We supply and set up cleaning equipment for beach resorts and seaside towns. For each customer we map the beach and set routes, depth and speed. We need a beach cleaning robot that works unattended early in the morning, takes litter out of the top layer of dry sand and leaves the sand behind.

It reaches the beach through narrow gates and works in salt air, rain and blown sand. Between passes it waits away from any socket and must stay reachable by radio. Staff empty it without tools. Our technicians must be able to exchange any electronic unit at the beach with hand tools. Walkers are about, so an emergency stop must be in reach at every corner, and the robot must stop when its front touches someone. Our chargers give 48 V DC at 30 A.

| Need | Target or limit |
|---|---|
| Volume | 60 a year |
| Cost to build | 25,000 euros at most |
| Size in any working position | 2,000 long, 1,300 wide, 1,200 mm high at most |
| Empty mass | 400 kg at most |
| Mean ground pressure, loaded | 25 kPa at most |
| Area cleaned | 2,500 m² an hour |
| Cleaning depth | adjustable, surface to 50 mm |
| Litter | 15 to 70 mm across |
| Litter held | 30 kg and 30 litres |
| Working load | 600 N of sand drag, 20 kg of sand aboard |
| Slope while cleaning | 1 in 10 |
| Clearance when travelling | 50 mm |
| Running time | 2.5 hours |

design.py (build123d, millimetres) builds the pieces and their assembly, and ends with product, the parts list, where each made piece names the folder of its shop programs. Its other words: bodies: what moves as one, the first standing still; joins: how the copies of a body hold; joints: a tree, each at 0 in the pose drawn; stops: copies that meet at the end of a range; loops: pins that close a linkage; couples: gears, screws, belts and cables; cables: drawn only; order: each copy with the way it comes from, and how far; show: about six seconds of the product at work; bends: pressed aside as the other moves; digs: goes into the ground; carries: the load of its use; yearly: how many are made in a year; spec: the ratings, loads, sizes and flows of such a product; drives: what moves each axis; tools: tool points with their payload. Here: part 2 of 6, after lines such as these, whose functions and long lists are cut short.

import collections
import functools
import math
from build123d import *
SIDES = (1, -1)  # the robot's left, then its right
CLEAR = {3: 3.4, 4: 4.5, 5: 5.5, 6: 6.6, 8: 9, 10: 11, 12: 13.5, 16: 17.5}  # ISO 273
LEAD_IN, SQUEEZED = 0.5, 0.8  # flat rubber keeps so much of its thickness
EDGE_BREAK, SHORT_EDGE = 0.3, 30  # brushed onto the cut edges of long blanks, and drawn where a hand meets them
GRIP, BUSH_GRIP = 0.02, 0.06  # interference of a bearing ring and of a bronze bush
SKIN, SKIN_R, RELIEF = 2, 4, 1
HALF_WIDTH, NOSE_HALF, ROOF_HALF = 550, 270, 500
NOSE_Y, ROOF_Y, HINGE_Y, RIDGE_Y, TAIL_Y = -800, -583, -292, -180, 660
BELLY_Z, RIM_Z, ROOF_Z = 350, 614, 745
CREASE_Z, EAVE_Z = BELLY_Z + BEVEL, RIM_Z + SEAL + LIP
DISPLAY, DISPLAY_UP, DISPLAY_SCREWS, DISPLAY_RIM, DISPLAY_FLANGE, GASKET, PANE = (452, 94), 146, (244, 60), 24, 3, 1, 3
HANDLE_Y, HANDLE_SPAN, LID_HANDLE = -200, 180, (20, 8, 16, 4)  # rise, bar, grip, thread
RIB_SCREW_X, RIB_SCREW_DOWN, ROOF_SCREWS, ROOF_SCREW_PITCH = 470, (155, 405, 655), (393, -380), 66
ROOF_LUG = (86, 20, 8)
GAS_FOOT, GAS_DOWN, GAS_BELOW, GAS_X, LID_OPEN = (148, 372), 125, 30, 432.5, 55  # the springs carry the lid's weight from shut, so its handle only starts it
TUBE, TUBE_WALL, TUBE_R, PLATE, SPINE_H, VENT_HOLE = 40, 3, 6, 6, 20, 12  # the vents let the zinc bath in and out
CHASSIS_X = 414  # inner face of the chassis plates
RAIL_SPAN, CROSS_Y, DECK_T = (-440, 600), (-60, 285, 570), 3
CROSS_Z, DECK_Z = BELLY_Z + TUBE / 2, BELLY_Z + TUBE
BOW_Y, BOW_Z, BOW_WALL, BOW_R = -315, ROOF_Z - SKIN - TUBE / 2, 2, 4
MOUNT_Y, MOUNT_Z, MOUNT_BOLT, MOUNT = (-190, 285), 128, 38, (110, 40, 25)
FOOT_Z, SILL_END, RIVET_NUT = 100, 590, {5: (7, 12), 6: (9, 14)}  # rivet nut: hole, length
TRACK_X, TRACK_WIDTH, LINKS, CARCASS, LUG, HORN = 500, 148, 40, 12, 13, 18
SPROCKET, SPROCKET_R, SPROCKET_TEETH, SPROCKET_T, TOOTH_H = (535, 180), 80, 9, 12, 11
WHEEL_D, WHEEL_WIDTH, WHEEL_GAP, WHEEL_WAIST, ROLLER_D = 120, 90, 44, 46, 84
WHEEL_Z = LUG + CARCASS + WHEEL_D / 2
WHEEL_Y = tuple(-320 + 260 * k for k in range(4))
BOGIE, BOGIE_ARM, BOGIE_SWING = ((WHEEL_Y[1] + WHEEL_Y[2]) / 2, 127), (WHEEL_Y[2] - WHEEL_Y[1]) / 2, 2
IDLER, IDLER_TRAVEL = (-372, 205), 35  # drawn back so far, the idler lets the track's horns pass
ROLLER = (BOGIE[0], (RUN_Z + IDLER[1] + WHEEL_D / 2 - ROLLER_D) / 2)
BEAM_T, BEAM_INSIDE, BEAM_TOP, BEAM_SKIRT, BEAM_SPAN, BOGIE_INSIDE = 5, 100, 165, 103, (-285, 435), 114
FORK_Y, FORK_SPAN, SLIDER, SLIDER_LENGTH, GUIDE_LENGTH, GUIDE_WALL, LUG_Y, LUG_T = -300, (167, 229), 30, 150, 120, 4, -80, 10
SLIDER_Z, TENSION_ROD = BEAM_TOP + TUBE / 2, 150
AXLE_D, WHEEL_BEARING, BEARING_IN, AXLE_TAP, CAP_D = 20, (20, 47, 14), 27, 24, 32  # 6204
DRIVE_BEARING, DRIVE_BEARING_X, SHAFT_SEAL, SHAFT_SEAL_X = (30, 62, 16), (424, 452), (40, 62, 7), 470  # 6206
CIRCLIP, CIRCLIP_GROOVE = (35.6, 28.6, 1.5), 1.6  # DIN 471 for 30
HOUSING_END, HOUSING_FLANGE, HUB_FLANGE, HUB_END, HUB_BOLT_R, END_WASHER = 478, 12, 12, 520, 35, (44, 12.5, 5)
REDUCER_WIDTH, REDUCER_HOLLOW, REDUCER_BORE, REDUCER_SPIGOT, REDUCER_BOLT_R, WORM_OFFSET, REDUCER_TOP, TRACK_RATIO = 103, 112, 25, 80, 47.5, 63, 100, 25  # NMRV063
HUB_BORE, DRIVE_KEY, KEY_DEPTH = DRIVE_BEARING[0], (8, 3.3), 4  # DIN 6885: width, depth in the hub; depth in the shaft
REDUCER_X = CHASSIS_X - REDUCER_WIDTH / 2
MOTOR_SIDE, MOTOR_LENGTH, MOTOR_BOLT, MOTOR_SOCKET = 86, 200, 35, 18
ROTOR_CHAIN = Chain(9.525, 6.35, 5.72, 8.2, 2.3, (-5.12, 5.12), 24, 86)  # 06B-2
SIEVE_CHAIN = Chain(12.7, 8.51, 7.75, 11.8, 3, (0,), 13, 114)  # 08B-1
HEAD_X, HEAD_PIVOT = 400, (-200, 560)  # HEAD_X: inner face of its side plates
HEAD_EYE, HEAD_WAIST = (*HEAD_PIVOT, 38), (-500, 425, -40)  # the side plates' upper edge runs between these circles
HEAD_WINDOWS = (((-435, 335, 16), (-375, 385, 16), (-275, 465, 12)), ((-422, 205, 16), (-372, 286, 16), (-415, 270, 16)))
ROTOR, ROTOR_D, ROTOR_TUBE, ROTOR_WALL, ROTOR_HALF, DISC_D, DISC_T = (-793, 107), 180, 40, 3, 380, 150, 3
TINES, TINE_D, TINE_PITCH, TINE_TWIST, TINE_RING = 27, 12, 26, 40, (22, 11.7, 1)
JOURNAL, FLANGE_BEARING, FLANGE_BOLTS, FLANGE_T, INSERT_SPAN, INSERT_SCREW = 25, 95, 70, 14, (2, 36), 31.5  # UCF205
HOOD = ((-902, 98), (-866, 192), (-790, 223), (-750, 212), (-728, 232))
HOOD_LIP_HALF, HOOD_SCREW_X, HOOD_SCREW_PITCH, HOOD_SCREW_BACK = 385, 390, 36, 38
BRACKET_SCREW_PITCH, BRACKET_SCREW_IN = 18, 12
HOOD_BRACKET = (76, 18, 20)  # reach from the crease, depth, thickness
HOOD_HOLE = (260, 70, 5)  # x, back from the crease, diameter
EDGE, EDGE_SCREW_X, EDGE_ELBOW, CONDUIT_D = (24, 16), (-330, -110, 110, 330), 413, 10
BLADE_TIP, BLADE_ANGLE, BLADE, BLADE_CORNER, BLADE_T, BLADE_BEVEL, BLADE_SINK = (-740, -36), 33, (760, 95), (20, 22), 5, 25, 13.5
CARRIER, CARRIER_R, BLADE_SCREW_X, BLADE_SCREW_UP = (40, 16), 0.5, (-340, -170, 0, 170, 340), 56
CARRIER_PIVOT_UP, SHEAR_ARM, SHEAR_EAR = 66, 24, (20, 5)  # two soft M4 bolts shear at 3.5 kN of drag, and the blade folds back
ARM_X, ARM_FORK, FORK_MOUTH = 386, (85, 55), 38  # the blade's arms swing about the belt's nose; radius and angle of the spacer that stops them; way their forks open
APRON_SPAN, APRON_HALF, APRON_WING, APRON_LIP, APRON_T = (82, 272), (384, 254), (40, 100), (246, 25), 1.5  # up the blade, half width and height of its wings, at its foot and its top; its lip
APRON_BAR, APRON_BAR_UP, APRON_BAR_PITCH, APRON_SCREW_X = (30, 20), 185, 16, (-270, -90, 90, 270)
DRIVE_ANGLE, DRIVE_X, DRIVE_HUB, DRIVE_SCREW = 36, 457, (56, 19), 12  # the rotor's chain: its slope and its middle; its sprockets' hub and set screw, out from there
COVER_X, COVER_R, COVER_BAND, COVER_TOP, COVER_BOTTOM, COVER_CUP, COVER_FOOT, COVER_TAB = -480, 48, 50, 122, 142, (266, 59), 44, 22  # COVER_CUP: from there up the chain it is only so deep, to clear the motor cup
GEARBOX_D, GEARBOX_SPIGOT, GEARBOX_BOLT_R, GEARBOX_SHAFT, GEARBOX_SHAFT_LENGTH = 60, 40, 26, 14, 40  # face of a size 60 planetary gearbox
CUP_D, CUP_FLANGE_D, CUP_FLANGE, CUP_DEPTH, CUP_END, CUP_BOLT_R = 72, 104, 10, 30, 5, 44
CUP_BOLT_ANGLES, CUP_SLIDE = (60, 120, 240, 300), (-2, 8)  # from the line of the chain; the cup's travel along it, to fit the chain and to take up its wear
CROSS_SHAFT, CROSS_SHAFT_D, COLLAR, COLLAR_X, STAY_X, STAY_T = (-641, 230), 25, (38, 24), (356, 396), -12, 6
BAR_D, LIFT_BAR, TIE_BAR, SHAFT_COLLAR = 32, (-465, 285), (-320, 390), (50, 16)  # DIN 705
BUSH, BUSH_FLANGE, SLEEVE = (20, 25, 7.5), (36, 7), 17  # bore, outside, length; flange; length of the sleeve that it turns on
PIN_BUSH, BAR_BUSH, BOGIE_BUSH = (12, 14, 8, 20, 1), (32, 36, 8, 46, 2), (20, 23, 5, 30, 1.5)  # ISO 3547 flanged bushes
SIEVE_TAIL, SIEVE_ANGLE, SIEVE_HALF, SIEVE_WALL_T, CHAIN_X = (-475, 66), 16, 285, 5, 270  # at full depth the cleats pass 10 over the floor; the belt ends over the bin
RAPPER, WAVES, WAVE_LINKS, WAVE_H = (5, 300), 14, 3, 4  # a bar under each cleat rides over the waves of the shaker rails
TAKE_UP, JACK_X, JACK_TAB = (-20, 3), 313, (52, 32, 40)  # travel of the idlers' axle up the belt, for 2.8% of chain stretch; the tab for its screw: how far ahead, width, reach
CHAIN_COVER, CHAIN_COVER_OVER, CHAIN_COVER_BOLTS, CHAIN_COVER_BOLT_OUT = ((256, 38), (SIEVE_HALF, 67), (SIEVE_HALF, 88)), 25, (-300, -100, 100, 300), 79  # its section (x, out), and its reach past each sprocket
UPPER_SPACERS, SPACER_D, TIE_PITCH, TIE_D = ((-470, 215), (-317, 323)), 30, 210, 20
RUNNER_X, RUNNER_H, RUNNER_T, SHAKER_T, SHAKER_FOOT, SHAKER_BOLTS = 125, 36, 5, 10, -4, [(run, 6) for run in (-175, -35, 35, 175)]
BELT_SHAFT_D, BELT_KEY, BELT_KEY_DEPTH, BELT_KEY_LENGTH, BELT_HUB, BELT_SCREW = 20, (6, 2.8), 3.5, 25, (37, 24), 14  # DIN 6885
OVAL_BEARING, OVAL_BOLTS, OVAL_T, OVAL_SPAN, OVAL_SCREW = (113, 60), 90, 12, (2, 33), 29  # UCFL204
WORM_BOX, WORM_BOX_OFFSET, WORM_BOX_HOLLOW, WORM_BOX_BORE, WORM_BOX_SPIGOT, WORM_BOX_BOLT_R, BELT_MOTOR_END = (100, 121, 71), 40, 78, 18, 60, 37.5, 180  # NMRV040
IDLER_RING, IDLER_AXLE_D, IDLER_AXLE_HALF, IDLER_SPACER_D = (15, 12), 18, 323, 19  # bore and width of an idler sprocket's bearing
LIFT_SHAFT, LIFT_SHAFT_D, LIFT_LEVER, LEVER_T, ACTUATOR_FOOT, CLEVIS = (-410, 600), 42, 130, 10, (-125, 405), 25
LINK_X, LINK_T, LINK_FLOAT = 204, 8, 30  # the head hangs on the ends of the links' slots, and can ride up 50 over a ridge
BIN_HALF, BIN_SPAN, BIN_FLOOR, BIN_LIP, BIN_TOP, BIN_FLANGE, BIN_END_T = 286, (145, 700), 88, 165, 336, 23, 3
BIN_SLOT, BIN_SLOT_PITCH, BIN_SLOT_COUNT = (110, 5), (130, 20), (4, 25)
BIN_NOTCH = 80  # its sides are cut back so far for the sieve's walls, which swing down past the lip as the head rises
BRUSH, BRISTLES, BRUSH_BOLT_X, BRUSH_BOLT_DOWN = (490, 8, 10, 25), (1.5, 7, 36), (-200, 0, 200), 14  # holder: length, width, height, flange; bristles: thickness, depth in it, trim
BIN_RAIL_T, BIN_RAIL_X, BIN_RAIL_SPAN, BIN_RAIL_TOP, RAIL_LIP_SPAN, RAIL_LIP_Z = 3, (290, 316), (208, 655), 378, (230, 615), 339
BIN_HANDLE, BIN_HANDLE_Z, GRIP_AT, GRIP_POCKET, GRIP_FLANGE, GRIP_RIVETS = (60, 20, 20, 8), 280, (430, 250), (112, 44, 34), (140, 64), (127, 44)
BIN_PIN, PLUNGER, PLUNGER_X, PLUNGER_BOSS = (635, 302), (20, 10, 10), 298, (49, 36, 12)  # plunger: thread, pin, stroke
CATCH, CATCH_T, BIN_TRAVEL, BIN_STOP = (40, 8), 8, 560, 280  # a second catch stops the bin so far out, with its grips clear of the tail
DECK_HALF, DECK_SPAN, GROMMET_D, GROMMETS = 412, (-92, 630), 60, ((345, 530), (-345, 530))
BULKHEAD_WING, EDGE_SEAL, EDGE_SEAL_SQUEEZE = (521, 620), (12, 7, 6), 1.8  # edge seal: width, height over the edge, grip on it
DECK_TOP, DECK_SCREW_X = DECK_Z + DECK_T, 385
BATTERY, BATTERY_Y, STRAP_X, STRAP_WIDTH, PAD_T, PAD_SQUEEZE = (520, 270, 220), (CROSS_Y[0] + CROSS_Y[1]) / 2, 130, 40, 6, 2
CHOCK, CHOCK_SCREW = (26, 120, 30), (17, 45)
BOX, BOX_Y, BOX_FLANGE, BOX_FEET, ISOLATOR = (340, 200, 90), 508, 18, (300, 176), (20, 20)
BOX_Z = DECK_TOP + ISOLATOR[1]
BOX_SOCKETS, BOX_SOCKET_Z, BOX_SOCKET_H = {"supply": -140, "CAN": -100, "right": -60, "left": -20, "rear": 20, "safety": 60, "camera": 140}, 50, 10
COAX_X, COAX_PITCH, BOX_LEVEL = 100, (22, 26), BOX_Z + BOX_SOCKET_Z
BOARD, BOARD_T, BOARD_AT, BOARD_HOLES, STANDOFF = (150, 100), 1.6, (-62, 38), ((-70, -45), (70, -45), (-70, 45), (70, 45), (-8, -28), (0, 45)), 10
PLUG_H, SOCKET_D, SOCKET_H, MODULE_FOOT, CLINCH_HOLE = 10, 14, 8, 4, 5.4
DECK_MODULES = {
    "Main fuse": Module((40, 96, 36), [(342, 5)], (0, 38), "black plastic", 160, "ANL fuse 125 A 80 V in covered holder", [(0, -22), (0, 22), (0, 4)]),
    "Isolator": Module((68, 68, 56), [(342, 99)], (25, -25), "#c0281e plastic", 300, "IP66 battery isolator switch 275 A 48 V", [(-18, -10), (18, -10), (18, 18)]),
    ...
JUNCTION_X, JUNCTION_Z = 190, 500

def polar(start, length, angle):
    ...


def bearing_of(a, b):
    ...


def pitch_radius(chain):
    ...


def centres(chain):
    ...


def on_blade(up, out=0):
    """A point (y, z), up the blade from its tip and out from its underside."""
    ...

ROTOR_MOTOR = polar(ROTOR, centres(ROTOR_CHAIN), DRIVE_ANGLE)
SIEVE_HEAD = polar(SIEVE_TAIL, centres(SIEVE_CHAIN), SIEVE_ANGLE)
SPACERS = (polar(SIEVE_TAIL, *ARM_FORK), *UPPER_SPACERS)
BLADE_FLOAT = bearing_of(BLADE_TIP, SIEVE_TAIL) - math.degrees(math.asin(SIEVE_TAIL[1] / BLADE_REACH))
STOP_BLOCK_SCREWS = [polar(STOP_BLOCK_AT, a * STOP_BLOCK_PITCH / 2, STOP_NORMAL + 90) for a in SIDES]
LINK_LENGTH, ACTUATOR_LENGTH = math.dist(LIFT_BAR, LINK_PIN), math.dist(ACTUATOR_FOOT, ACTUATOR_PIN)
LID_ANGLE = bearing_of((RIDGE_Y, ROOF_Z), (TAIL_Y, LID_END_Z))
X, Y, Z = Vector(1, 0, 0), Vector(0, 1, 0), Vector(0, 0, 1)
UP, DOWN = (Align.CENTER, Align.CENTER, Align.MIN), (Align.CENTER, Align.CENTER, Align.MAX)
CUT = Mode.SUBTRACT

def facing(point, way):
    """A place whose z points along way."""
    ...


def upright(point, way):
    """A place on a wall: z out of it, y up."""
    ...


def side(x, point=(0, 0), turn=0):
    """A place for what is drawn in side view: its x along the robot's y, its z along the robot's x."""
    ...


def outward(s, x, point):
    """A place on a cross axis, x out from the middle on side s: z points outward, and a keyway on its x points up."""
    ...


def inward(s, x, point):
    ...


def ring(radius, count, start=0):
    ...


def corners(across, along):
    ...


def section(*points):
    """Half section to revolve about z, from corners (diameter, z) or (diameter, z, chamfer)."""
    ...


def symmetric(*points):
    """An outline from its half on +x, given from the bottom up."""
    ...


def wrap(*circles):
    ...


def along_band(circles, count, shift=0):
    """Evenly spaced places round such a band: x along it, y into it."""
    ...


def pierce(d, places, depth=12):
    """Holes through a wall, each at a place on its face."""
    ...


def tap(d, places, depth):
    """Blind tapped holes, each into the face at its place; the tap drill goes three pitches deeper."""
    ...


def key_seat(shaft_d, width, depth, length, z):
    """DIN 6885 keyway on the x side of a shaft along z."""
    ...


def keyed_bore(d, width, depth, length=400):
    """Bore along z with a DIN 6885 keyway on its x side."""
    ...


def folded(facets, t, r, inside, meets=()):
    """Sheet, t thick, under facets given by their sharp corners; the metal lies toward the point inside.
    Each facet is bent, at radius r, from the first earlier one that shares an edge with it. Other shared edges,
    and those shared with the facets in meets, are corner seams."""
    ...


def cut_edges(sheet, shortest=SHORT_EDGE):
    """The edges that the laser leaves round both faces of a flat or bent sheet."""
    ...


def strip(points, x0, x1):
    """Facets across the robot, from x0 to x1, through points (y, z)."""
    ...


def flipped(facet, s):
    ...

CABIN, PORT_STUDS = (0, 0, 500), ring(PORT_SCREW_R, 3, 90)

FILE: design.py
def make_chassis_plate(brushed=True):
    foot, top, ledge = FOOT_Z, ROOF_Z - SKIN - 2, ROOF_Z - SKIN - ROOF_LUG[2]
    with BuildPart() as plate:
        with BuildSketch() as sketch:
            Polygon((-262, foot), (608, foot), (608, 330), (CROSS_Y[2] + 22, 345), (CROSS_Y[2] + 22, DECK_Z), (-70, DECK_Z + 2), (-145, 600), (BOW_Y + 24, top), (BOW_Y - 24, top), (BOW_Y - 30, ledge), (ROOF_SCREWS[1] - 14, ledge), (-452, 630), (-452, 300), align=None)
            for window in (((-130, 160), (235, 160), (235, 295), (-150, 295)), ((-235, 140), (-235, 295), (-385, 295)), ((360, 135), (435, 135), (435, 290), (330, 290)), ((-405, 375), (-180, 375), (-205, 500), (-290, 665), (-350, 560), (-405, 530))):
                Polygon(*window, align=None, mode=CUT)
            fillet([v for v in sketch.vertices() if v.Y < ledge - 1 and v.X < CROSS_Y[2] or v.Y == foot], 15)
            with Locations(SPROCKET):
                Circle(REDUCER_SPIGOT / 2 + 0.15, mode=CUT)
                with PolarLocations(REDUCER_BOLT_R, 4, 45):
                    Circle(CLEAR[8] / 2, mode=CUT)
            with Locations(*[(y + a * MOUNT_BOLT, MOUNT_Z) for y in MOUNT_Y for a in SIDES]):
                Circle(CLEAR[12] / 2, mode=CUT)
            for point, d in ((HEAD_PIVOT, 12.2), (LIFT_SHAFT, BUSH[1]), (GAS_FOOT, 6), *[(p, CLEAR[8]) for p in STOP_BLOCK_SCREWS]):
                with Locations(point):
                    Circle(d / 2, mode=CUT)
        extrude(amount=PLATE)
        if brushed:
            chamfer(cut_edges(plate.part), EDGE_BREAK)
    return plate.part


def make_actuator_lug(pin_d):
    root = CROSS_Y[0] - TUBE / 2
    with BuildPart() as lug:
        with BuildSketch():
            add(wrap((root, BELLY_Z + 3, 0), (root, DECK_Z - 5, 0), (DECK_SPAN[0] - 6, DECK_Z - 5, 0), (*ACTUATOR_FOOT, 18)))
            with Locations(ACTUATOR_FOOT):
                Circle(pin_d / 2, mode=CUT)
        extrude(amount=LEVER_T)
    return lug.part


SHELF_Z = BIN_TOP - SKIN


def make_bin_rail(s):
    """An angle whose shelf runs out beyond its lip, so that the bin's nose is first set down on it."""
    (x0, x1), (y0, y1), z = BIN_RAIL_X, BIN_RAIL_SPAN, SHELF_Z - BIN_RAIL_T
    step, low = CROSS_Y[2] + TUBE / 2 - 10, BELLY_Z - 3
    facets = [[(x0, y0, z), (x1, y0, z), (x1, y1, z), (x0, y1, z)], [(x1, y0, z), (x1, y0, BIN_RAIL_TOP), (x1, step, BIN_RAIL_TOP), (x1, step, low), (x1, y1, low), (x1, y1, z)]]
    with BuildPart() as rail:
        add(folded([flipped(f, s) for f in facets], BIN_RAIL_T, BIN_RAIL_T, CABIN))
        with Locations(*[(0, y, BELLY_Z) for y in CROSS_Y[1:]]):
            Box(2 * CHASSIS_X, TUBE + 1, TUBE, align=UP, mode=CUT)
        pierce(CLEAR[6], [BIN_STOP_SCREWS[s]])
    return rail.part


BIN_STOP_SCREWS = {s: Pos(s * (BIN_HALF + BIN_FLANGE - 8), BIN_SPAN[0] + BIN_NOTCH - 5, SHELF_Z) for s in SIDES}
GRIP_PLACES = [upright((s * BIN_HALF, *GRIP_AT), s * X) for s in SIDES]
BIN_GRIP_RIVETS = [place * Pos(p) for place in GRIP_PLACES for p in corners(*GRIP_RIVETS)]
RAIL_LIP = (20, RAIL_LIP_SPAN[1] - RAIL_LIP_SPAN[0], BIN_RAIL_T)


def make_plunger_boss():
    """Hangs under the left rail; its origin is on the plunger's axis."""
    length, width, t = PLUNGER_BOSS
    with BuildPart() as boss:
        with Locations((0, SHELF_Z - BIN_RAIL_T - BIN_PIN[1] - length / 2)):
            Box(width, length, t, align=UP)
        pierce(PLUNGER[0], [Pos()], t + 1)
    return boss.part


def make_bin(brushed=True):
    """A slotted trough that hangs on its rails by two flanges."""
    (y0, y1), x, low = BIN_SPAN, BIN_HALF, BIN_FLOOR
    notch = y0 + BIN_NOTCH
    wall = [(x, y0, low), (x, y1, low), (x, y1, SHELF_Z), (x, notch, SHELF_Z), (x, notch, BIN_LIP + BIN_NOTCH - BIN_END_T), (x, y0 + BIN_END_T, BIN_LIP), (x, y0, BIN_LIP)]
    flange = [(x, notch, SHELF_Z), (x, y1, SHELF_Z), (x + BIN_FLANGE, y1, SHELF_Z), (x + BIN_FLANGE, notch, SHELF_Z)]
    facets = strip([(y0, low), (y1, low)], -x, x)
    with BuildPart() as box:
        add(folded(facets + [flipped(f, s) for s in SIDES for f in (wall, flange)], SKIN, SKIN_R, (0, 300, 200)))
        with Locations((0, (y0 + y1) / 2, low)):
            with GridLocations(*BIN_SLOT_PITCH, *BIN_SLOT_COUNT):
                Box(*BIN_SLOT, 3 * SKIN, mode=CUT)
        with Locations(*GRIP_PLACES):
            Box(GRIP_POCKET[0] + 1, GRIP_POCKET[1] + 1, 3 * SKIN, mode=CUT)
        pierce(3.2, BIN_GRIP_RIVETS)
        if brushed:
            chamfer(cut_edges(box.part, shortest=0), EDGE_BREAK)
    return box.part


def make_bin_catch():
    """Its ramp pushes the plunger's pin aside as the bin goes in; its square back then holds the bin."""
    length, high = CATCH
    with BuildPart() as catch:
        with BuildSketch():
            Polygon((0, 0), (0, -length), (0.8, -length), (high, -10), (high, 0), align=None)
        extrude(amount=CATCH_T)
    return catch.part


def make_bin_end(top, screw, xs, z, brushed):
    """Lies in the trough's end, with a row of screw holes; its origin is on the floor."""
    with BuildPart() as end:
        with BuildSketch() as sketch:
            Rectangle(2 * (BIN_HALF - SKIN), top - BIN_FLOOR - SKIN, align=(Align.CENTER, Align.MIN))
            fillet(sketch.vertices(), SKIN_R + 0.5)
            with Locations(*[(x, z - BIN_FLOOR - SKIN) for x in xs]):
                Circle(CLEAR[screw] / 2, mode=CUT)
        extrude(amount=BIN_END_T)
        if brushed:
            chamfer(cut_edges(end.part), EDGE_BREAK)
    return end.part


def make_bin_lip(brushed=True):
    return make_bin_end(BIN_LIP, 5, BRUSH_BOLT_X, BIN_LIP - BRUSH_BOLT_DOWN, brushed)


def make_bin_tail(brushed=True):
    return make_bin_end(SHELF_Z, BIN_HANDLE[3], [s * HANDLE_SPAN / 2 for s in SIDES], BIN_HANDLE_Z, brushed)


# ---------------------------------------------------------------- tracks

TRACK_WHEELS = ((*SPROCKET, SPROCKET_R), (*IDLER, WHEEL_D / 2), (WHEEL_Y[0], WHEEL_Z, WHEEL_D / 2), (WHEEL_Y[3], WHEEL_Z, WHEEL_D / 2))


def make_track():
    band = lambda out: [(y, z, r + out) for y, z, r in TRACK_WHEELS]
    cords = band(CARCASS / 2)
    with BuildPart() as track:
        for shift, way in ((0.5, 1), (0, -1)):
            with BuildSketch(Plane.XY.offset(way * 9)):
                with Locations(*along_band(cords, LINKS, shift)):
                    Polygon((-16, -2), (-9, -LUG - CARCASS / 2 - 1), (9, -LUG - CARCASS / 2 - 1), (16, -2), align=None)
                add(wrap(*band(CARCASS + LUG)), mode=Mode.INTERSECT)
            extrude(amount=way * (TRACK_WIDTH / 2 - 9))
            with BuildSketch(Plane.XY.offset(way * 9)):
                with Locations(*along_band(cords, LINKS, 0.5)):
                    Polygon((-13, 2), (13, 2), (6, HORN + CARCASS / 2), (-6, HORN + CARCASS / 2), align=None)
            extrude(amount=way * 11)
        with BuildSketch():
            add(wrap(*band(CARCASS)))
            add(wrap(*band(0)), mode=CUT)
        extrude(amount=TRACK_WIDTH / 2, both=True)
        with BuildSketch():
            with Locations(*along_band(cords, LINKS)):
                Rectangle(30, 2 * CARCASS)
        extrude(amount=8, both=True, mode=CUT)
    return track.part


def u_facets(half, web, legs):
    """A U across x: its web between two points (y, z), and the outline of its legs."""
    return strip(web, -half, half) + [[(s * half, *p) for p in (*web, *legs)] for s in SIDES]


def make_track_beam(brushed=True):
    (y0, y1), half, ear = BEAM_SPAN, BEAM_INSIDE / 2 + BEAM_T, 25
    knee = BEAM_TOP - 2 * BEAM_T - 6
    with BuildPart() as beam:
        add(folded(u_facets(half, [(y0, BEAM_TOP), (y1, BEAM_TOP)], [(y1, knee), (y1 + 60, knee), (y1 + 60, 50), (y0 - 70, 50), (y0 - 70, knee), (y0, knee)]), BEAM_T, 5, (0, 0, 0)))
        with BuildSketch(Plane.YZ):
            add(wrap((WHEEL_Y[0], WHEEL_Z, ear), (WHEEL_Y[0] + 90, BEAM_SKIRT - 30, -30), (WHEEL_Y[3] - 90, BEAM_SKIRT - 30, -30), (WHEEL_Y[3], WHEEL_Z, ear), (y1, knee, 0), (y1, BEAM_TOP + 1, 0), (y0, BEAM_TOP + 1, 0), (y0, knee, 0)))
            with Locations((WHEEL_Y[0], WHEEL_Z), (WHEEL_Y[3], WHEEL_Z)):
                Circle(12.5 / 2, mode=CUT)
            with Locations(BOGIE):
                Circle(BOGIE_BUSH[1] / 2, mode=CUT)
            with Locations((WHEEL_Y[1], WHEEL_Z), (WHEEL_Y[2], WHEEL_Z)):
                Circle(CAP_D / 2 + math.dist(BOGIE, (WHEEL_Y[1], WHEEL_Z)) * math.radians(BOGIE_SWING), mode=CUT)  # stop for the bogie
        extrude(amount=half + 1, both=True, mode=Mode.INTERSECT)
        if brushed:
            chamfer(cut_edges(beam.part), EDGE_BREAK)
    return beam.part


def make_bogie_plate(brushed=True):
    drop = WHEEL_Z - BOGIE[1]
    with BuildPart() as plate:
        with BuildSketch():
            add(wrap((-BOGIE_ARM, drop, 22), (BOGIE_ARM, drop, 22), (0, 0, 30)))
            with Locations((-BOGIE_ARM, drop), (BOGIE_ARM, drop), (0, 0)):
                Circle(12.5 / 2, mode=CUT)
        extrude(amount=PLATE)
        if brushed:
            chamfer(cut_edges(plate.part), EDGE_BREAK)
    return plate.part


def make_idler_fork():
    (z0, z1), tip = FORK_SPAN, IDLER[0] - 24
    with BuildPart() as fork:
        add(folded(u_facets(BEAM_INSIDE / 2 + BEAM_T, [(FORK_Y, z0), (FORK_Y, z1)], [(tip + 14, z1), (tip, z1 - 14), (tip, z0 + 20), (tip + 20, z0)]), BEAM_T, 5, (0, *IDLER)))
        pierce(12.5, [outward(1, 0, IDLER)], BEAM_INSIDE)
    return fork.part


def make_roller_bracket():
    y, top = ROLLER[0], ROLLER[1] + 22
    with BuildPart() as bracket:
        add(folded(u_facets(BEAM_INSIDE / 2 + BEAM_T, [(y - 32, BEAM_TOP), (y + 32, BEAM_TOP)], [(y + 32, top - 16), (y + 16, top), (y - 16, top), (y - 32, top - 16)]), BEAM_T, 5, (0, *ROLLER)))
        pierce(12.5, [outward(1, 0, ROLLER)], BEAM_INSIDE)
    return bracket.part


def make_idler_slider():
    with BuildPart() as slider:
        Box(SLIDER, SLIDER, SLIDER_LENGTH, align=UP)
        tap(16, [Pos(0, 0, SLIDER_LENGTH)], 36)
    return slider.part


def make_tension_lug():
    with BuildPart() as lug:
        with BuildSketch() as sketch:
            Rectangle(64, 46, align=(Align.CENTER, Align.MIN))
            chamfer(sketch.vertices().group_by(Axis.Y)[-1], 12)
            with Locations((0, SLIDER_Z - BEAM_TOP)):
                Circle(CLEAR[16] / 2, mode=CUT)
        extrude(amount=LUG_T)
    return lug.part


def make_track_mount():
    with BuildPart() as block:
        Box(*MOUNT, align=UP)
        pierce(12, [Pos(a * MOUNT_BOLT, 0) for a in SIDES], MOUNT[2])
    return block.part


def make_wheel(d):
    """Twin-rim wheel: the track's horns run between its rims."""
    end, gap, seat = WHEEL_WIDTH / 2, WHEEL_GAP / 2, WHEEL_BEARING[1] - GRIP
    half = [(WHEEL_WAIST, gap), (d, gap), (d, end, 2), (seat, end, 1), (seat, BEARING_IN), (40, BEARING_IN), (40, BEARING_IN - 1.5), (28, BEARING_IN - 1.5)]
    with BuildPart() as wheel:
        revolve(section(*half, *[(p[0], -p[1], *p[2:]) for p in half[::-1]]), Axis.Z)
    return wheel.part


def make_axle(length):
    end, seat = length / 2, AXLE_D + GRIP / 2
    half = [(25, BEARING_IN), (seat, BEARING_IN), (seat, end, LEAD_IN), (0, end)]
    with BuildPart() as axle:
        revolve(section(*half, *[(p[0], -p[1], *p[2:]) for p in half[::-1]]), Axis.Z)
        tap(12, [facing((0, 0, a * end), a * Z) for a in SIDES], AXLE_TAP)
    return axle.part


def make_bogie_pin():
    end = BOGIE_INSIDE / 2
    with BuildPart() as pin:
        revolve(section((0, -end), (AXLE_D - 0.05, -end, LEAD_IN), (AXLE_D - 0.05, end, LEAD_IN), (0, end)), Axis.Z)
        tap(12, [facing((0, 0, a * end), a * Z) for a in SIDES], AXLE_TAP)
    return pin.part


def make_hub_cap(inside):
    """Spacer and labyrinth in front of a wheel bearing."""
    length, bore = inside / 2 - BEARING_IN - WHEEL_BEARING[2], AXLE_D + 0.1
    with BuildPart() as cap:
        revolve(section((bore, 0, 0.3), (27, 0), (27, 1.5), (46, 1.5), (46, 4), (CAP_D, 4), (CAP_D, length, LEAD_IN), (bore, length, 0.3)), Axis.Z)
    return cap.part


def make_sprocket():
    with BuildPart() as sprocket:
        with BuildSketch():
            Circle(SPROCKET_R)
            with PolarLocations(SPROCKET_R, SPROCKET_TEETH):
                Polygon((-3, -14), (TOOTH_H, -5), (TOOTH_H, 5), (-3, 14), align=None)
            Circle(25.1, mode=CUT)
            with PolarLocations(HUB_BOLT_R, 4, 45):
                Circle(CLEAR[8] / 2, mode=CUT)
            with PolarLocations(60, SPROCKET_TEETH):
                Circle(8, mode=CUT)
        extrude(amount=SPROCKET_T)
    return sprocket.part


HUB_START = DRIVE_BEARING_X[1] + DRIVE_BEARING[2]


def make_sprocket_hub():
    seat, end = TRACK_X - SPROCKET_T / 2 - HUB_START, HUB_END - HUB_START
    back, bore = seat - HUB_FLANGE, HUB_BORE
    with BuildPart() as hub:
        revolve(section((bore, 0, LEAD_IN), (SHAFT_SEAL[0], 0, 1), (SHAFT_SEAL[0], back), (88, back, 1), (88, seat, 1), (50, seat), (50, end, 1), (bore, end, LEAD_IN)), Axis.Z)
        keyed_bore(bore, *DRIVE_KEY)
        pierce(8, [Pos(*p, seat) for p in ring(HUB_BOLT_R, 4, 45)], HUB_FLANGE)
    return hub.part


SHAFT_SPAN = (REDUCER_X - REDUCER_WIDTH / 2, HUB_END - 2)
SHAFT_SHOULDER = REDUCER_X + REDUCER_HOLLOW / 2 + 1.5
SHAFT_KEY, DRIVE_KEYS = 36, ((REDUCER_BORE, REDUCER_X), (DRIVE_BEARING[0], TRACK_X - 3))  # diameter, x


def make_sprocket_shaft():
    """Its own two bearings locate it; it floats in the reducer's hollow shaft."""
    start, end = SHAFT_SPAN
    slim, seat, collar = REDUCER_BORE - 0.03, DRIVE_BEARING[0] + GRIP / 2, DRIVE_BEARING_X[0] + DRIVE_BEARING[2]
    groove = [(d, DRIVE_BEARING_X[0] - back) for d, back in ((seat, CIRCLIP_GROOVE), (CIRCLIP[1], CIRCLIP_GROOVE), (CIRCLIP[1], 0), (seat, 0))]
    steps = [(0, start), (slim, start, 1), (slim, SHAFT_SHOULDER), (seat, SHAFT_SHOULDER, 0.3), *groove, (seat, collar), (36, collar), (36, DRIVE_BEARING_X[1]), (seat, DRIVE_BEARING_X[1]), (seat, HUB_START - 1), (HUB_BORE - 0.03, HUB_START), (HUB_BORE - 0.03, end, 1), (0, end)]
    with BuildPart() as shaft:
        revolve(section(*[(p[0], p[1] - start, *p[2:]) for p in steps]), Axis.Z)
        tap(12, [Pos(0, 0, end - start)], AXLE_TAP)
        for d, x in DRIVE_KEYS:
            key_seat(d, DRIVE_KEY[0], KEY_DEPTH, SHAFT_KEY, x - start)
    return shaft.part


def make_bearing_housing():
    face, seat = CHASSIS_X + PLATE, DRIVE_BEARING[1] - GRIP
    inner, outer, end = DRIVE_BEARING_X[0] + DRIVE_BEARING[2] - face, DRIVE_BEARING_X[1] - face, HOUSING_END - face
    with BuildPart() as housing:
        revolve(section((seat, -2.5, LEAD_IN), (REDUCER_SPIGOT, -2.5, LEAD_IN), (REDUCER_SPIGOT, 0), (116, 0), (116, HOUSING_FLANGE, 1), (78, HOUSING_FLANGE), (78, end, 1), (seat, end, 1), (seat, outer), (55, outer), (55, inner), (seat, inner)), Axis.Z)
        pierce(CLEAR[8], [Pos(p) for p in ring(REDUCER_BOLT_R, 4, 45)], HOUSING_FLANGE)
    return housing.part


def make_washer(d, bore, t):
    with BuildPart() as washer:
        with BuildSketch():
            Circle(d / 2)
            Circle(bore / 2, mode=CUT)
        extrude(amount=t)
    return washer.part


# ---------------------------------------------------------------- head


def on_drive(run, out=0):
    """A point (y, z), up the rotor's chain from the rotor and out to its upper side."""
    return polar(polar(ROTOR, run, DRIVE_ANGLE), out, DRIVE_ANGLE + 90)


def on_hood(facet, back, x=0):
    """A place on the lower or the upper facet of the hood, back from the crease between them."""
    a, b = HOOD[facet], HOOD[facet + 1]
    point = polar(HOOD[1], back if facet else -back, bearing_of(a, b))
    return Location(Plane((x, *point), X, (0, a[1] - b[1], b[0] - a[0])))


def under_hood(facet, back, depth):
    """A point (y, z), so deep under the hood's outer face."""
    return tuple((on_hood(facet, back) * Pos(0, 0, -depth)).position)[1:]


def under_crease(depth):
    low, high = bearing_of(*HOOD[:2]), bearing_of(*HOOD[1:3])
    return polar(HOOD[1], depth / math.cos(math.radians((low - high) / 2)), (low + high) / 2 - 90)


HOOD_SCREWS = [on_hood(f, HOOD_SCREW_BACK + a * HOOD_SCREW_PITCH / 2, s * HOOD_SCREW_X) for s in SIDES for f in (0, 1) for a in SIDES]
BRACKET_SCREWS = [under_hood(1, HOOD_SCREW_BACK + (k - 1.5) * BRACKET_SCREW_PITCH, BRACKET_SCREW_IN) for k in range(4)]
EDGE_PLACE = on_hood(0, math.dist(*HOOD[:2]) - EDGE[0] / 2)
COVER_END = centres(ROTOR_CHAIN) + 6  # leaves room for the cup's travel
COVER_SCREWS = (on_drive(COVER_TOP - COVER_FOOT / 2, COVER_R + 13), on_drive(COVER_BOTTOM - COVER_FOOT / 2, -COVER_R - 13))
CUP_BOLTS = [polar(ROTOR_MOTOR, CUP_BOLT_R, DRIVE_ANGLE + angle) for angle in CUP_BOLT_ANGLES]
CARRIER_PIVOT, SHEAR_BOLT = (on_blade(CARRIER_PIVOT_UP, arm - CARRIER[1] / 2) for arm in (0, SHEAR_ARM))
APRON_BAR_SCREWS = [on_blade(APRON_BAR_UP + a * APRON_BAR_PITCH / 2, -APRON_T - APRON_BAR[1] / 2) for a in SIDES]
FLOATED = Pos(0, *SIEVE_TAIL) * Rot(-BLADE_FLOAT, 0, 0) * Pos(0, *SIEVE_TAIL).inverse()
BLADE_PLACE = FLOATED * Location(Plane((0, *BLADE_TIP), X, (0, *polar((0, 0), 1, BLADE_ANGLE + 90))))

def make_head_plate(s, brushed=True):
    """Side plate of the head; the right one also carries the rotor's motor and the drive cover."""
    low, high = bearing_of(*HOOD[:2]), bearing_of(*HOOD[1:3])
    chin = polar(HOOD[0], SKIN + 0.3, low - 90)
    crease = under_crease(SKIN + 0.6)
    crown = polar(HOOD[2], SKIN + 0.6, high - 90)
    with BuildPart() as plate:
        with BuildSketch():
            add(wrap((*chin, 0), (ROTOR[0] - 30, ROTOR[1] - 10, 68), (*SIEVE_TAIL, 28), (*SPACERS[2], 34), HEAD_EYE, HEAD_WAIST, (*ROTOR_MOTOR, 58), (CROSS_SHAFT[0] - 19, CROSS_SHAFT[1] + 65, -35), (crown[0] + 50, crown[1] + 11, 0), (*crown, 0), (*crease, 0)))
            for window in HEAD_WINDOWS:
                add(wrap(*window), mode=CUT)
            holes = [([ROTOR], 40), ([(ROTOR[0] + a, ROTOR[1] + b) for a, b in corners(FLANGE_BOLTS, FLANGE_BOLTS)], CLEAR[10]), ([CROSS_SHAFT, LIFT_BAR, TIE_BAR], 10.5)]
            holes += [([HEAD_PIVOT, SIEVE_TAIL], BUSH[1]), (SPACERS, CLEAR[8]), (BRACKET_SCREWS, CLEAR[5])] + [(COVER_SCREWS, 6)] * (s < 0)
            for points, d in holes:
                with Locations(*points):
                    Circle(d / 2, mode=CUT)
            if s < 0:
                for points, d in (([ROTOR_MOTOR], GEARBOX_D + 2), (CUP_BOLTS, CLEAR[6])):
                    with Locations(*[polar(p, sum(CUP_SLIDE) / 2, DRIVE_ANGLE) for p in points]):
                        SlotCenterToCenter(CUP_SLIDE[1] - CUP_SLIDE[0], d, rotation=DRIVE_ANGLE, mode=CUT)
        extrude(amount=PLATE)
        if brushed:
            chamfer(cut_edges(plate.part), EDGE_BREAK)
    return plate.part


def make_hood(brushed=True):
    half = HEAD_X + PLATE
    with BuildPart() as hood:
        add(folded(strip(HOOD[:3], -half, half) + strip(HOOD[2:], -HOOD_LIP_HALF, HOOD_LIP_HALF), SKIN, 4, (0, *ROTOR)))
        pierce(CLEAR[6], HOOD_SCREWS, SKIN + 1)
        pierce(HOOD_HOLE[2], [on_hood(1, HOOD_HOLE[1], s * HOOD_HOLE[0]) for s in SIDES], SKIN + 1)
        pierce(CLEAR[4], [EDGE_PLACE * Pos(x, 0) for x in EDGE_SCREW_X], SKIN + 1)
        if brushed:
            chamfer(cut_edges(hood.part), EDGE_BREAK)
    return hood.part


def make_hood_bracket(tapped=True):
    """Screwed inside a side plate, under the hood's crease; the same piece serves both sides."""
    reach, deep, t = HOOD_BRACKET
    line = lambda depth: [under_hood(0, reach, depth), under_crease(depth), under_hood(1, reach, depth)]
    with BuildPart() as bracket:
        with BuildSketch(Plane.YZ) as sketch:
            Polygon(*line(SKIN + deep), *line(SKIN)[::-1], align=None)
            fillet(sketch.vertices(), SKIN_R + 1)
        extrude(amount=t / 2, both=True)
        if tapped:
            pierce(5, [side(0, p) for p in BRACKET_SCREWS], t)
            pierce(6, [Pos(-HOOD_SCREW_X, 0) * place for place in HOOD_SCREWS[:4]], SKIN + deep + 1)
    return bracket.part


def make_screw_lug(size, d, pitch):
    """Flat bar along y, with two tapped holes at that pitch, or one."""
    with BuildPart() as lug:
        Box(size[1], size[0], size[2], align=DOWN)
        pierce(d, [Pos(0, y) for y in sorted({-pitch / 2, pitch / 2})], size[2])
    return lug.part


def make_blade():
    """Its rear corners are cut back, so that it lies between the apron's wings."""
    with BuildPart() as blade:
        with BuildSketch(Plane.YZ):
            Polygon((0, 0), (BLADE[1], 0), (BLADE[1], BLADE_T), (BLADE_T / math.tan(math.radians(BLADE_BEVEL)), BLADE_T), align=None)
        extrude(amount=BLADE[0] / 2, both=True)
        with BuildSketch():
            add(symmetric((BLADE[0] / 2, 0), (BLADE[0] / 2, BLADE[1] - BLADE_CORNER[1]), (BLADE[0] / 2 - BLADE_CORNER[0], BLADE[1])))
        extrude(amount=BLADE_T, mode=Mode.INTERSECT)
        with Locations(*[(x, BLADE_SCREW_UP, BLADE_T) for x in BLADE_SCREW_X]):
            CounterSinkHole(CLEAR[6] / 2, BLADE_SINK / 2, counter_sink_angle=90)  # ISO 10642
    return blade.part


def make_blade_carrier():
    """Flat bar with its rolled edges, under the blade, on a pivot screw in each arm."""
    with BuildPart() as carrier:
        Box(2 * ARM_X, *CARRIER, align=DOWN)
        fillet(carrier.edges().filter_by(Axis.X), CARRIER_R)
        chamfer(carrier.faces().filter_by(Axis.X).edges(), EDGE_BREAK)
        pierce(6, [Pos(x, 0) for x in BLADE_SCREW_X], CARRIER[1])
        tap(8, [facing((s * ARM_X, CARRIER_PIVOT_UP - BLADE_SCREW_UP, -CARRIER[1] / 2), s * X) for s in SIDES], 18)
    return carrier.part


def make_blade_arm(brushed=True):
    """Cheek and arm of the blade; its fork straddles the lowest spacer of the sieve, which stops it both ways."""
    (reach, angle), r = ARM_FORK, SPACER_D / 2 + 0.1
    seats = [polar(SIEVE_TAIL, reach, angle + turn) for turn in (0, BLADE_FLOAT)]
    mouth = [polar(seat, 3 * r, FORK_MOUTH + BLADE_FLOAT) for seat in seats]
    horns = [polar(polar(seat, 10, FORK_MOUTH + BLADE_FLOAT), r + 12, FORK_MOUTH + BLADE_FLOAT - a * 90) for seat, a in zip(seats, SIDES)]
    with BuildPart() as arm:
        with BuildSketch():
            add(wrap((*SHEAR_BOLT, 11), (*CARRIER_PIVOT, 13), (*SIEVE_TAIL, 20), (*horns[0], 8), (*horns[1], 8)))
            add(wrap((*seats[0], r), (*mouth[0], r), (*mouth[1], r), (*seats[1], r)), mode=CUT)
            for point, d in ((SIEVE_TAIL, 12.2), (CARRIER_PIVOT, 8.2), (SHEAR_BOLT, 4.2), *[(p, CLEAR[6]) for p in APRON_BAR_SCREWS]):
                with Locations(point):
                    Circle(d / 2, mode=CUT)
        extrude(amount=PLATE)
        if brushed:
            chamfer(cut_edges(arm.part), EDGE_BREAK)
    return arm.part


def make_shear_ear():
    """Stands on an end of the carrier, welded on its inner side, and takes its shear bolt."""
    (width, t), hole = SHEAR_EAR, SHEAR_ARM - CARRIER[1] / 2
    with BuildPart() as ear:
        with BuildSketch():
            add(wrap((-width / 2, 0, 0), (width / 2, 0, 0), (0, hole, 8)))
            with Locations((0, hole)):
                Circle(4.2 / 2, mode=CUT)
        extrude(amount=t)
    return ear.part


def make_apron():
    """Carries the cut from under the blade's rear edge to above the cleats, which never touch it.
    Its wings stand at 34 degrees to the flow, and gather the cut to between the chain covers."""
    (foot, top), (wide, narrow), (low, high), under = APRON_SPAN, APRON_HALF, APRON_WING, -APRON_T
    edge = [(wide, foot, under), (narrow, top, under)]
    wing = [*edge, (narrow, top, high), (wide, foot, low)]
    lip = strip([(top, under), polar((top, under), APRON_LIP[1], SIEVE_ANGLE - BLADE_ANGLE)], -APRON_LIP[0], APRON_LIP[0])
    with BuildPart() as apron:
        add(folded([edge + flipped(edge[::-1], -1), wing, flipped(wing, -1), *lip], APRON_T, 2, (0, APRON_BAR_UP, low)))
        pierce(CLEAR[6], [Pos(x, APRON_BAR_UP) for x in APRON_SCREW_X])
    return apron.part


def make_apron_bar():
    """Flat bar under the apron; it ties the blade's two arms together."""
    with BuildPart() as bar:
        Box(2 * ARM_X, *APRON_BAR, align=DOWN)
        tap(6, [Pos(x, 0) for x in APRON_SCREW_X], 13)
        tap(6, [facing((s * ARM_X, a * APRON_BAR_PITCH / 2, -APRON_BAR[1] / 2), s * X) for s in SIDES for a in SIDES], 16)
    return bar.part


TINE_PLACES = [Pos(0, 0, (k - (TINES - 1) / 2) * TINE_PITCH) * Rot(0, 0, TINE_TWIST * abs(k - (TINES - 1) / 2)) * Rot(0, 90, 0) for k in range(TINES)]


def make_rotor_tube():
    """Its tines stand on two helices that gather the litter toward the middle; they fold over a stone."""
    with BuildPart() as tube:
        with BuildSketch():
            Circle(ROTOR_TUBE / 2)
            Circle(ROTOR_TUBE / 2 - ROTOR_WALL, mode=CUT)
        extrude(amount=ROTOR_HALF, both=True)
        pierce(TINE_D + 0.2, TINE_PLACES, ROTOR_TUBE)
    return tube.part


def make_rod(d, length):
    with BuildPart() as rod:
        Cylinder(d / 2, length)
    return rod.part


STUB_LENGTH = {1: HEAD_X + PLATE + INSERT_SPAN[1] + 5 - ROTOR_HALF, -1: DRIVE_X + DRIVE_HUB[1] - ROTOR_HALF}
ROTOR_KEY, ROTOR_KEY_X = 20, DRIVE_X + 6


def make_rotor_stub(s):
    plug, collar, end = ROTOR_TUBE - 2 * ROTOR_WALL - 0.4, HEAD_X + PLATE + INSERT_SPAN[0] - ROTOR_HALF, STUB_LENGTH[s]
    with BuildPart() as stub:
        revolve(section((0, -20), (plug, -20, 1), (plug, 0), (32, 0), (32, collar), (JOURNAL - 0.02, collar), (JOURNAL - 0.02, end, 1), (0, end)), Axis.Z)
        if s < 0:
            key_seat(JOURNAL, DRIVE_KEY[0], KEY_DEPTH, ROTOR_KEY, ROTOR_KEY_X - ROTOR_HALF)
    return stub.part


def make_motor_cup():
    end, bore = CUP_DEPTH + CUP_END, GEARBOX_D + 1
    with BuildPart() as cup:
        revolve(section((bore, 0, 1), (CUP_FLANGE_D, 0), (CUP_FLANGE_D, CUP_FLANGE, 1), (CUP_D, CUP_FLANGE), (CUP_D, end, 1), (GEARBOX_SPIGOT + 0.04, end), (GEARBOX_SPIGOT + 0.04, CUP_DEPTH, LEAD_IN), (bore, CUP_DEPTH)), Axis.Z)
        pierce(6, [Pos(polar((0, 0), CUP_BOLT_R, angle)) for angle in CUP_BOLT_ANGLES], CUP_FLANGE)
        pierce(CLEAR[5], [Pos(*p, end) for p in ring(GEARBOX_BOLT_R, 4, 45)], CUP_END)
    return cup.part


def make_cover_face(brushed=True):
    with BuildPart() as face:
        with BuildSketch():
            add(wrap((0, 0, COVER_R), (COVER_END, 0, COVER_R)))
        extrude(amount=SKIN)
        if brushed:
            chamfer(cut_edges(face.part, shortest=0), EDGE_BREAK)
    return face.part


def make_cover_band(brushed=True):
    """Rolled round the rotor's sprocket; two feet reach on to the side plate."""
    depth = -COVER_X - SKIN - HEAD_X - PLATE
    with BuildPart() as band:
        with BuildSketch():
            Circle(COVER_R)
            Circle(COVER_R - SKIN, mode=CUT)
            Rectangle(COVER_R, 2 * COVER_R, align=(Align.MIN, Align.CENTER), mode=CUT)
        extrude(amount=COVER_BAND)
        for a, end in ((1, COVER_TOP), (-1, COVER_BOTTOM)):
            y, start = a * COVER_R, end - COVER_FOOT
            leg = [(0, y, 0), (end, y, 0), (end, y, depth), (start, y, depth), (start, y, COVER_BAND), (0, y, COVER_BAND)]
            foot = [(start, y, depth - SKIN), (end, y, depth - SKIN), (end, y + a * COVER_TAB, depth - SKIN), (start, y + a * COVER_TAB, depth - SKIN)]
            add(folded([[(u, v, min(w, depth - SKIN)) for u, v, w in leg], foot], SKIN, SKIN, (0, 0, 0)))
            pierce(CLEAR[6], [Pos(end - COVER_FOOT / 2, y + a * 13, depth)], SKIN + 1)
        if brushed:
            chamfer(cut_edges(band.part), EDGE_BREAK)
    return band.part


def make_cover_end():
    """Carries the band on round the motor's sprocket."""
    (start, depth), rim, seam = COVER_CUP, COVER_R + 1, 0.1
    with BuildPart() as end:
        with BuildSketch():
            add(wrap((0, 0, COVER_R), (COVER_END, 0, COVER_R)))
            add(wrap((0, 0, COVER_R - SKIN), (COVER_END, 0, COVER_R - SKIN)), mode=CUT)
            Polygon((-rim, -rim), (COVER_BOTTOM + seam, -rim), (COVER_BOTTOM + seam, 0), (COVER_TOP + seam, 0), (COVER_TOP + seam, rim), (-rim, rim), align=None, mode=CUT)
        extrude(amount=-COVER_X - SKIN - HEAD_X - PLATE - 4)
        with Locations((start, 0, depth)):
            Box(3 * COVER_R, 3 * COVER_R, COVER_BAND, align=(Align.MIN, Align.CENTER, Align.MIN), mode=CUT)
    return end.part


def make_bar(d, length, thread):
    """Round bar along z, centred, tapped at both ends."""
    end = length / 2
    with BuildPart() as bar:
        revolve(section((0, -end), (d, -end, LEAD_IN), (d, end, LEAD_IN), (0, end)), Axis.Z)
        tap(thread, [facing((0, 0, a * end), a * Z) for a in SIDES], AXLE_TAP)
    return bar.part


def make_cross_collar():
    (d, length), bore = COLLAR, CROSS_SHAFT_D + 0.2
    with BuildPart() as collar:
        revolve(section((bore, 0, LEAD_IN), (d, 0), (d, length, 2), (bore, length, LEAD_IN)), Axis.Z)
    return collar.part


def make_centre_stay():
    """Braces the middles of the cross shaft and the lift bar to each other."""
    return make_lever(math.dist(CROSS_SHAFT, LIFT_BAR), CROSS_SHAFT_D + 0.3, BAR_D + 0.3, STAY_T, 22, 25)


def make_bush():  # greased on fitting; its bore closes to size as it is pressed in
    (bore, outside, length), (flange_d, flange) = BUSH, BUSH_FLANGE
    with BuildPart() as bush:
        revolve(section((bore + BUSH_GRIP, -length, LEAD_IN), (outside + BUSH_GRIP, -length, LEAD_IN), (outside + BUSH_GRIP, 0), (flange_d, 0), (flange_d, flange, LEAD_IN), (bore + BUSH_GRIP, flange, LEAD_IN)), Axis.Z)
    return bush.part


def make_pivot_sleeve():
    with BuildPart() as sleeve:
        revolve(section((12.5, 0, 0.3), (BUSH[0] - 0.05, 0, LEAD_IN), (BUSH[0] - 0.05, SLEEVE, LEAD_IN), (12.5, SLEEVE, 0.3)), Axis.Z)
    return sleeve.part


# ---------------------------------------------------------------- sieve belt

WALL_OUT, SIEVE_RUN = SIEVE_HALF + SIEVE_WALL_T, centres(SIEVE_CHAIN)
TIE_RUNS = [SIEVE_RUN / 2 + k * TIE_PITCH for k in (-1, 0, 1)]
HEAD_PLACE = side(0, SIEVE_HEAD, SIEVE_ANGLE)  # on the belt's shaft: x up the belt, z to the robot's left
BELT_SHAFT_SPAN, BELT_SHOULDER = (-WALL_OUT - WORM_BOX[2], WALL_OUT + OVAL_SPAN[1] + 3), 1 - SIEVE_HALF
BELT_KEYS = [(WORM_BOX_BORE, -WALL_OUT - WORM_BOX[2] / 2), *[(BELT_SHAFT_D, s * (CHAIN_X - 10)) for s in SIDES]]  # diameter, x


def on_sieve(run, out=0):
    """A point (y, z), up the belt from its idlers and out to its upper side."""
    return polar(polar(SIEVE_TAIL, run, SIEVE_ANGLE), out, SIEVE_ANGLE + 90)


def jack_screw(s):
    return facing((s * JACK_X, *on_sieve(-JACK_TAB[0])), (0, *polar((0, 0), -1, SIEVE_ANGLE)))


def chain_cover_bolts(s):
    return [inward(s, SIEVE_HALF - SKIN, on_sieve(SIEVE_RUN / 2 + run, CHAIN_COVER_BOLT_OUT)) for run in CHAIN_COVER_BOLTS]


def make_sieve_wall(s, brushed=True):
    """Side board and frame of the belt; a tab on its nose takes the screw that draws the idlers' axle along its slot."""
    (nose, width, reach), (ear_y, ear_z) = JACK_TAB, SPACERS[2]
    outline = [on_sieve(-nose, -36), *[on_sieve(SIEVE_RUN + run, out) for run, out in ((30, -42), (64, -14), (64, 70), (44, 90))]]
    outline += [(ear_y + 80, 292), (ear_y + 18, ear_z + 20), (ear_y - 18, ear_z + 20), (SPACERS[1][0] - 18, SPACERS[1][1] + 20), on_sieve(-nose, 140)]
    tab = [(x, *on_sieve(-nose, a * width / 2)) for x, a in ((SIEVE_HALF, -1), (SIEVE_HALF, 1), (SIEVE_HALF + reach, 1), (SIEVE_HALF + reach, -1))]
    head = Pos(s * SIEVE_HALF, 0) * HEAD_PLACE
    with BuildPart() as wall:
        add(folded([flipped(f, s) for f in ([(SIEVE_HALF, *p) for p in outline], tab)], SIEVE_WALL_T, 8, (s * HALF_WIDTH, 0, 100)))
        pierce(CLEAR[8], [outward(s, SIEVE_HALF, p) for p in (*SPACERS, *map(on_sieve, TIE_RUNS))])
        pierce(CLEAR[5], chain_cover_bolts(s))
        pierce(CLEAR[6], [jack_screw(s)])
        with BuildSketch(Plane(side(s * SIEVE_HALF, on_sieve(sum(TAKE_UP) / 2), SIEVE_ANGLE))):
            SlotCenterToCenter(TAKE_UP[1] - TAKE_UP[0], IDLER_RING[0] + 0.2)
        extrude(amount=s * SIEVE_WALL_T, mode=CUT)
        if s > 0:
            pierce(BELT_SHAFT_D + 4, [head])
            pierce(CLEAR[10], [head * Pos(a * OVAL_BOLTS / 2, 0) for a in SIDES])
        else:
            pierce(WORM_BOX_SPIGOT + 0.3, [head])
            pierce(CLEAR[6], [head * Pos(p) for p in ring(WORM_BOX_BOLT_R, 4, 45)])
        if brushed:
            chamfer(cut_edges(wall.part), EDGE_BREAK)
    return wall.part


def make_chain_cover():
    """A sloping roof over a chain's upper run, which sheds the sand on to the mesh. It lies along y, about the belt's middle."""
    half = SIEVE_RUN / 2 + CHAIN_COVER_OVER
    facets = [[(a[0], -half, a[1]), (b[0], -half, b[1]), (b[0], half, b[1]), (a[0], half, a[1])] for a, b in zip(CHAIN_COVER, CHAIN_COVER[1:])]
    with BuildPart() as cover:
        add(folded(facets, SKIN, SKIN_R, (0, 0, CHAIN_COVER_BOLT_OUT)))
        pierce(CLEAR[5], [facing((SIEVE_HALF, run, CHAIN_COVER_BOLT_OUT), X) for run in CHAIN_COVER_BOLTS], SKIN + 1)
    return cover.part


def make_idler_axle():
    """It stands still in the walls' slots, outside which a jack screw goes through each end."""
    (bore, width), end = IDLER_RING, IDLER_AXLE_HALF
    shoulder, seat = CHAIN_X - width / 2, bore + GRIP / 2
    half = [(IDLER_AXLE_D, shoulder), (seat, shoulder), (seat, shoulder + width), (bore - 0.1, shoulder + width + 1), (bore - 0.1, end, LEAD_IN), (0, end)]
    with BuildPart() as axle:
        revolve(section(*half, *[(p[0], -p[1], *p[2:]) for p in half[::-1]]), Axis.Z)
        pierce(6, [facing((0, 0, a * JACK_X), Y) for a in SIDES])
    return axle.part


def make_idler_spacer():
    bore, length = IDLER_RING[0] + 0.1, SIEVE_HALF - CHAIN_X - IDLER_RING[1] / 2 - 0.2
    with BuildPart() as spacer:
        revolve(section((bore, 0, 0.3), (IDLER_SPACER_D, 0), (IDLER_SPACER_D, length), (bore, length, 0.3)), Axis.Z)
    return spacer.part


def make_runner():
    """Carries a shaker rail."""
    with BuildPart() as runner:
        with BuildSketch():
            SlotCenterToCenter(2 * TIE_PITCH, RUNNER_H)
            with GridLocations(TIE_PITCH, 1, 3, 1):
                Circle(TIE_D / 2 + 0.15, mode=CUT)
            with Locations(*SHAKER_BOLTS):
                Circle(CLEAR[5] / 2, mode=CUT)
        extrude(amount=RUNNER_T / 2, both=True)
    return runner.part


def make_shaker_rail():
    """Carries the belt's upper run by its rapping bars, and tosses it at each wave: 13 times a second at 0.5 m/s."""
    trough, half_wave = pitch_radius(SIEVE_CHAIN) - RAPPER[0] / 2 - 0.2, WAVE_LINKS * SIEVE_CHAIN.pitch / 2
    waves = [(k * half_wave, trough + WAVE_H * (k % 2)) for k in range(WAVES, -WAVES - 1, -1)]
    end = (WAVES + 1) * half_wave
    with BuildPart() as rail:
        with BuildSketch():
            Polygon((-end, SHAKER_FOOT), (end, SHAKER_FOOT), (end, trough - WAVE_H), *waves, (-end, trough - WAVE_H), align=None)
            with Locations(*[(k * TIE_PITCH, -TIE_D / 2) for k in (-1, 0, 1)]):
                SlotCenterToCenter(TIE_D, TIE_D + 0.4, rotation=90, mode=CUT)
            with Locations(*SHAKER_BOLTS):
                Circle(CLEAR[5] / 2, mode=CUT)
        extrude(amount=SHAKER_T)
    return rail.part


def make_belt_shaft():
    (start, end), slim, seat = BELT_SHAFT_SPAN, WORM_BOX_BORE - 0.03, BELT_SHAFT_D
    with BuildPart() as shaft:
        revolve(section((0, start), (slim, start, 1), (slim, BELT_SHOULDER), (seat, BELT_SHOULDER, LEAD_IN), (seat, end, 1), (0, end)), Axis.Z)
        for d, x in BELT_KEYS:
            key_seat(d, BELT_KEY[0], BELT_KEY_DEPTH, BELT_KEY_LENGTH, x)
    return shaft.part


# ---------------------------------------------------------------- lift


def make_lever(length, shaft_d, pin_d, t, boss=22, eye=16):
    """Lever or link along x, with a hole at each end."""
    with BuildPart() as lever:
        with BuildSketch():
            add(wrap((0, 0, boss), (length, 0, eye)))
            Circle(shaft_d / 2, mode=CUT)
            with Locations((length, 0)):
                Circle(pin_d / 2, mode=CUT)
        extrude(amount=t)
    return lever.part


def make_lift_link(brushed=True):
    with BuildPart() as link:
        with BuildSketch():
            add(wrap((0, 0, 27), (LINK_LENGTH, 0, 17)))
            Circle(BAR_BUSH[1] / 2, mode=CUT)
            with Locations((LINK_LENGTH - LINK_FLOAT / 2 - 0.1, 0)):
                SlotCenterToCenter(LINK_FLOAT, PIN_BUSH[1] + 0.3, mode=CUT)
        extrude(amount=LINK_T)
        if brushed:
            chamfer(cut_edges(link.part), EDGE_BREAK)
    return link.part


LIFT_HALF = CHASSIS_X - BUSH_FLANGE[1] - 1


def make_lift_shaft():
    with BuildPart() as shaft:
        revolve(section((0, -LIFT_HALF), (LIFT_SHAFT_D, -LIFT_HALF, LEAD_IN), (LIFT_SHAFT_D, LIFT_HALF, LEAD_IN), (0, LIFT_HALF)), Axis.Z)
        tap(12, [facing((0, 0, a * LIFT_HALF), a * Z) for a in SIDES], AXLE_TAP)
    return shaft.part


# ---------------------------------------------------------------- deck and control box

JUNCTION_PLACES = [upright((s * JUNCTION_X, DECK_SPAN[0], JUNCTION_Z), -Y) for s in SIDES]
BOX_PLACE = Pos(0, BOX_Y, BOX_Z)
BOX_LID_SCREWS = [(a * (BOX[0] + BOX_FLANGE + 2) / 2, b * 70) for a in SIDES for b in SIDES] + [(0, b * (BOX[1] + BOX_FLANGE + 2) / 2) for b in SIDES]
BOARD_POSTS = [(BOARD_AT[0] + x, BOARD_AT[1] + y) for x, y in BOARD_HOLES]
CHOCK_PLACES = [Pos(s * (BATTERY[0] / 2 + 1), BATTERY_Y, DECK_TOP) * Rot(0, 0, 90 - 90 * s) for s in SIDES]
CHOCK_SCREWS = [place * Pos(CHOCK_SCREW[0], a * CHOCK_SCREW[1], DECK_T) for place in CHOCK_PLACES for a in SIDES]
SOCKET_PLACES = {name: upright((x, -BOX[1] / 2, BOX_SOCKET_Z), -Y) for name, x in BOX_SOCKETS.items()}
COAX_PLACES = [upright((COAX_X + x, -BOX[1] / 2, BOX_SOCKET_Z + z), -Y) for x, z in corners(*COAX_PITCH)]
BREATHER_PLACE = upright((BOX[0] / 2, 0, BOX_SOCKET_Z), X)
ON_WASHER = Pos(0, 0, SQUEEZED * GASKET)


def fixings(spec):
    return [(a * spec.fixing[0], a * spec.fixing[1]) for a in SIDES]


def under_lid(gap):
    """Shoulder and top corner (x, z) of the lid's inside over the bulkhead, so far in from it."""
    inset, lean = SKIN + gap, (HALF_WIDTH - ROOF_HALF) / (ROOF_Z - EAVE_Z)
    top = ROOF_Z + (DECK_SPAN[0] + DECK_T / 2 - RIDGE_Y) * math.tan(math.radians(LID_ANGLE)) - inset
    corner, shoulder = ROOF_HALF + (ROOF_Z - top) * lean - inset * math.hypot(1, lean), BULKHEAD_WING[0] + BULKHEAD_GAP - gap
    return [(shoulder, top - (shoulder - corner) / lean), (corner, top)]


BULKHEAD_GAP = EDGE_SEAL[1] - EDGE_SEAL_SQUEEZE


def make_deck():
    """Its bulkhead rises to the lid, and shuts the electrics off from the sand that the head throws up."""
    (y0, y1), half = DECK_SPAN, [(DECK_HALF, DECK_Z), (DECK_HALF, BULKHEAD_WING[1]), BULKHEAD_WING, *under_lid(BULKHEAD_GAP)]
    bulkhead = [(x, y0, z) for x, z in half]
    with BuildPart() as deck:
        add(folded(strip([(y1, DECK_Z), (y0, DECK_Z)], -DECK_HALF, DECK_HALF) + [bulkhead + flipped(bulkhead[::-1], -1)], DECK_T, 4, CABIN))
        with Locations(*[(s * (REDUCER_X + 10), SPROCKET[0] - WORM_OFFSET, DECK_Z) for s in SIDES]):
            Box(MOTOR_SIDE + 26, MOTOR_SIDE + 6, 4 * DECK_T, mode=CUT)
        pierce(GROMMET_D, [upright((x, y0, z), -Y) for x, z in GROMMETS])
        pierce(CLEAR[6] + 0.4, [Pos(s * x, y, DECK_Z) for s in SIDES for x, ys in ((STRAP_X, CROSS_Y[:2]), (DECK_SCREW_X, CROSS_Y)) for y in ys])
        pierce(CLINCH_HOLE, [Pos(*at, DECK_Z) * Pos(p) for spec in DECK_MODULES.values() for at in spec.places for p in fixings(spec)])
        pierce(CLINCH_HOLE, [place * Pos(p) for place in JUNCTION_PLACES for p in fixings(DECK_MODULES["Junction box"])])
        pierce(CLEAR[6], CHOCK_SCREWS)
        pierce(CLEAR[5], [Pos(x, BOX_Y + y, DECK_Z) for x, y in corners(*BOX_FEET)])
    return deck.part
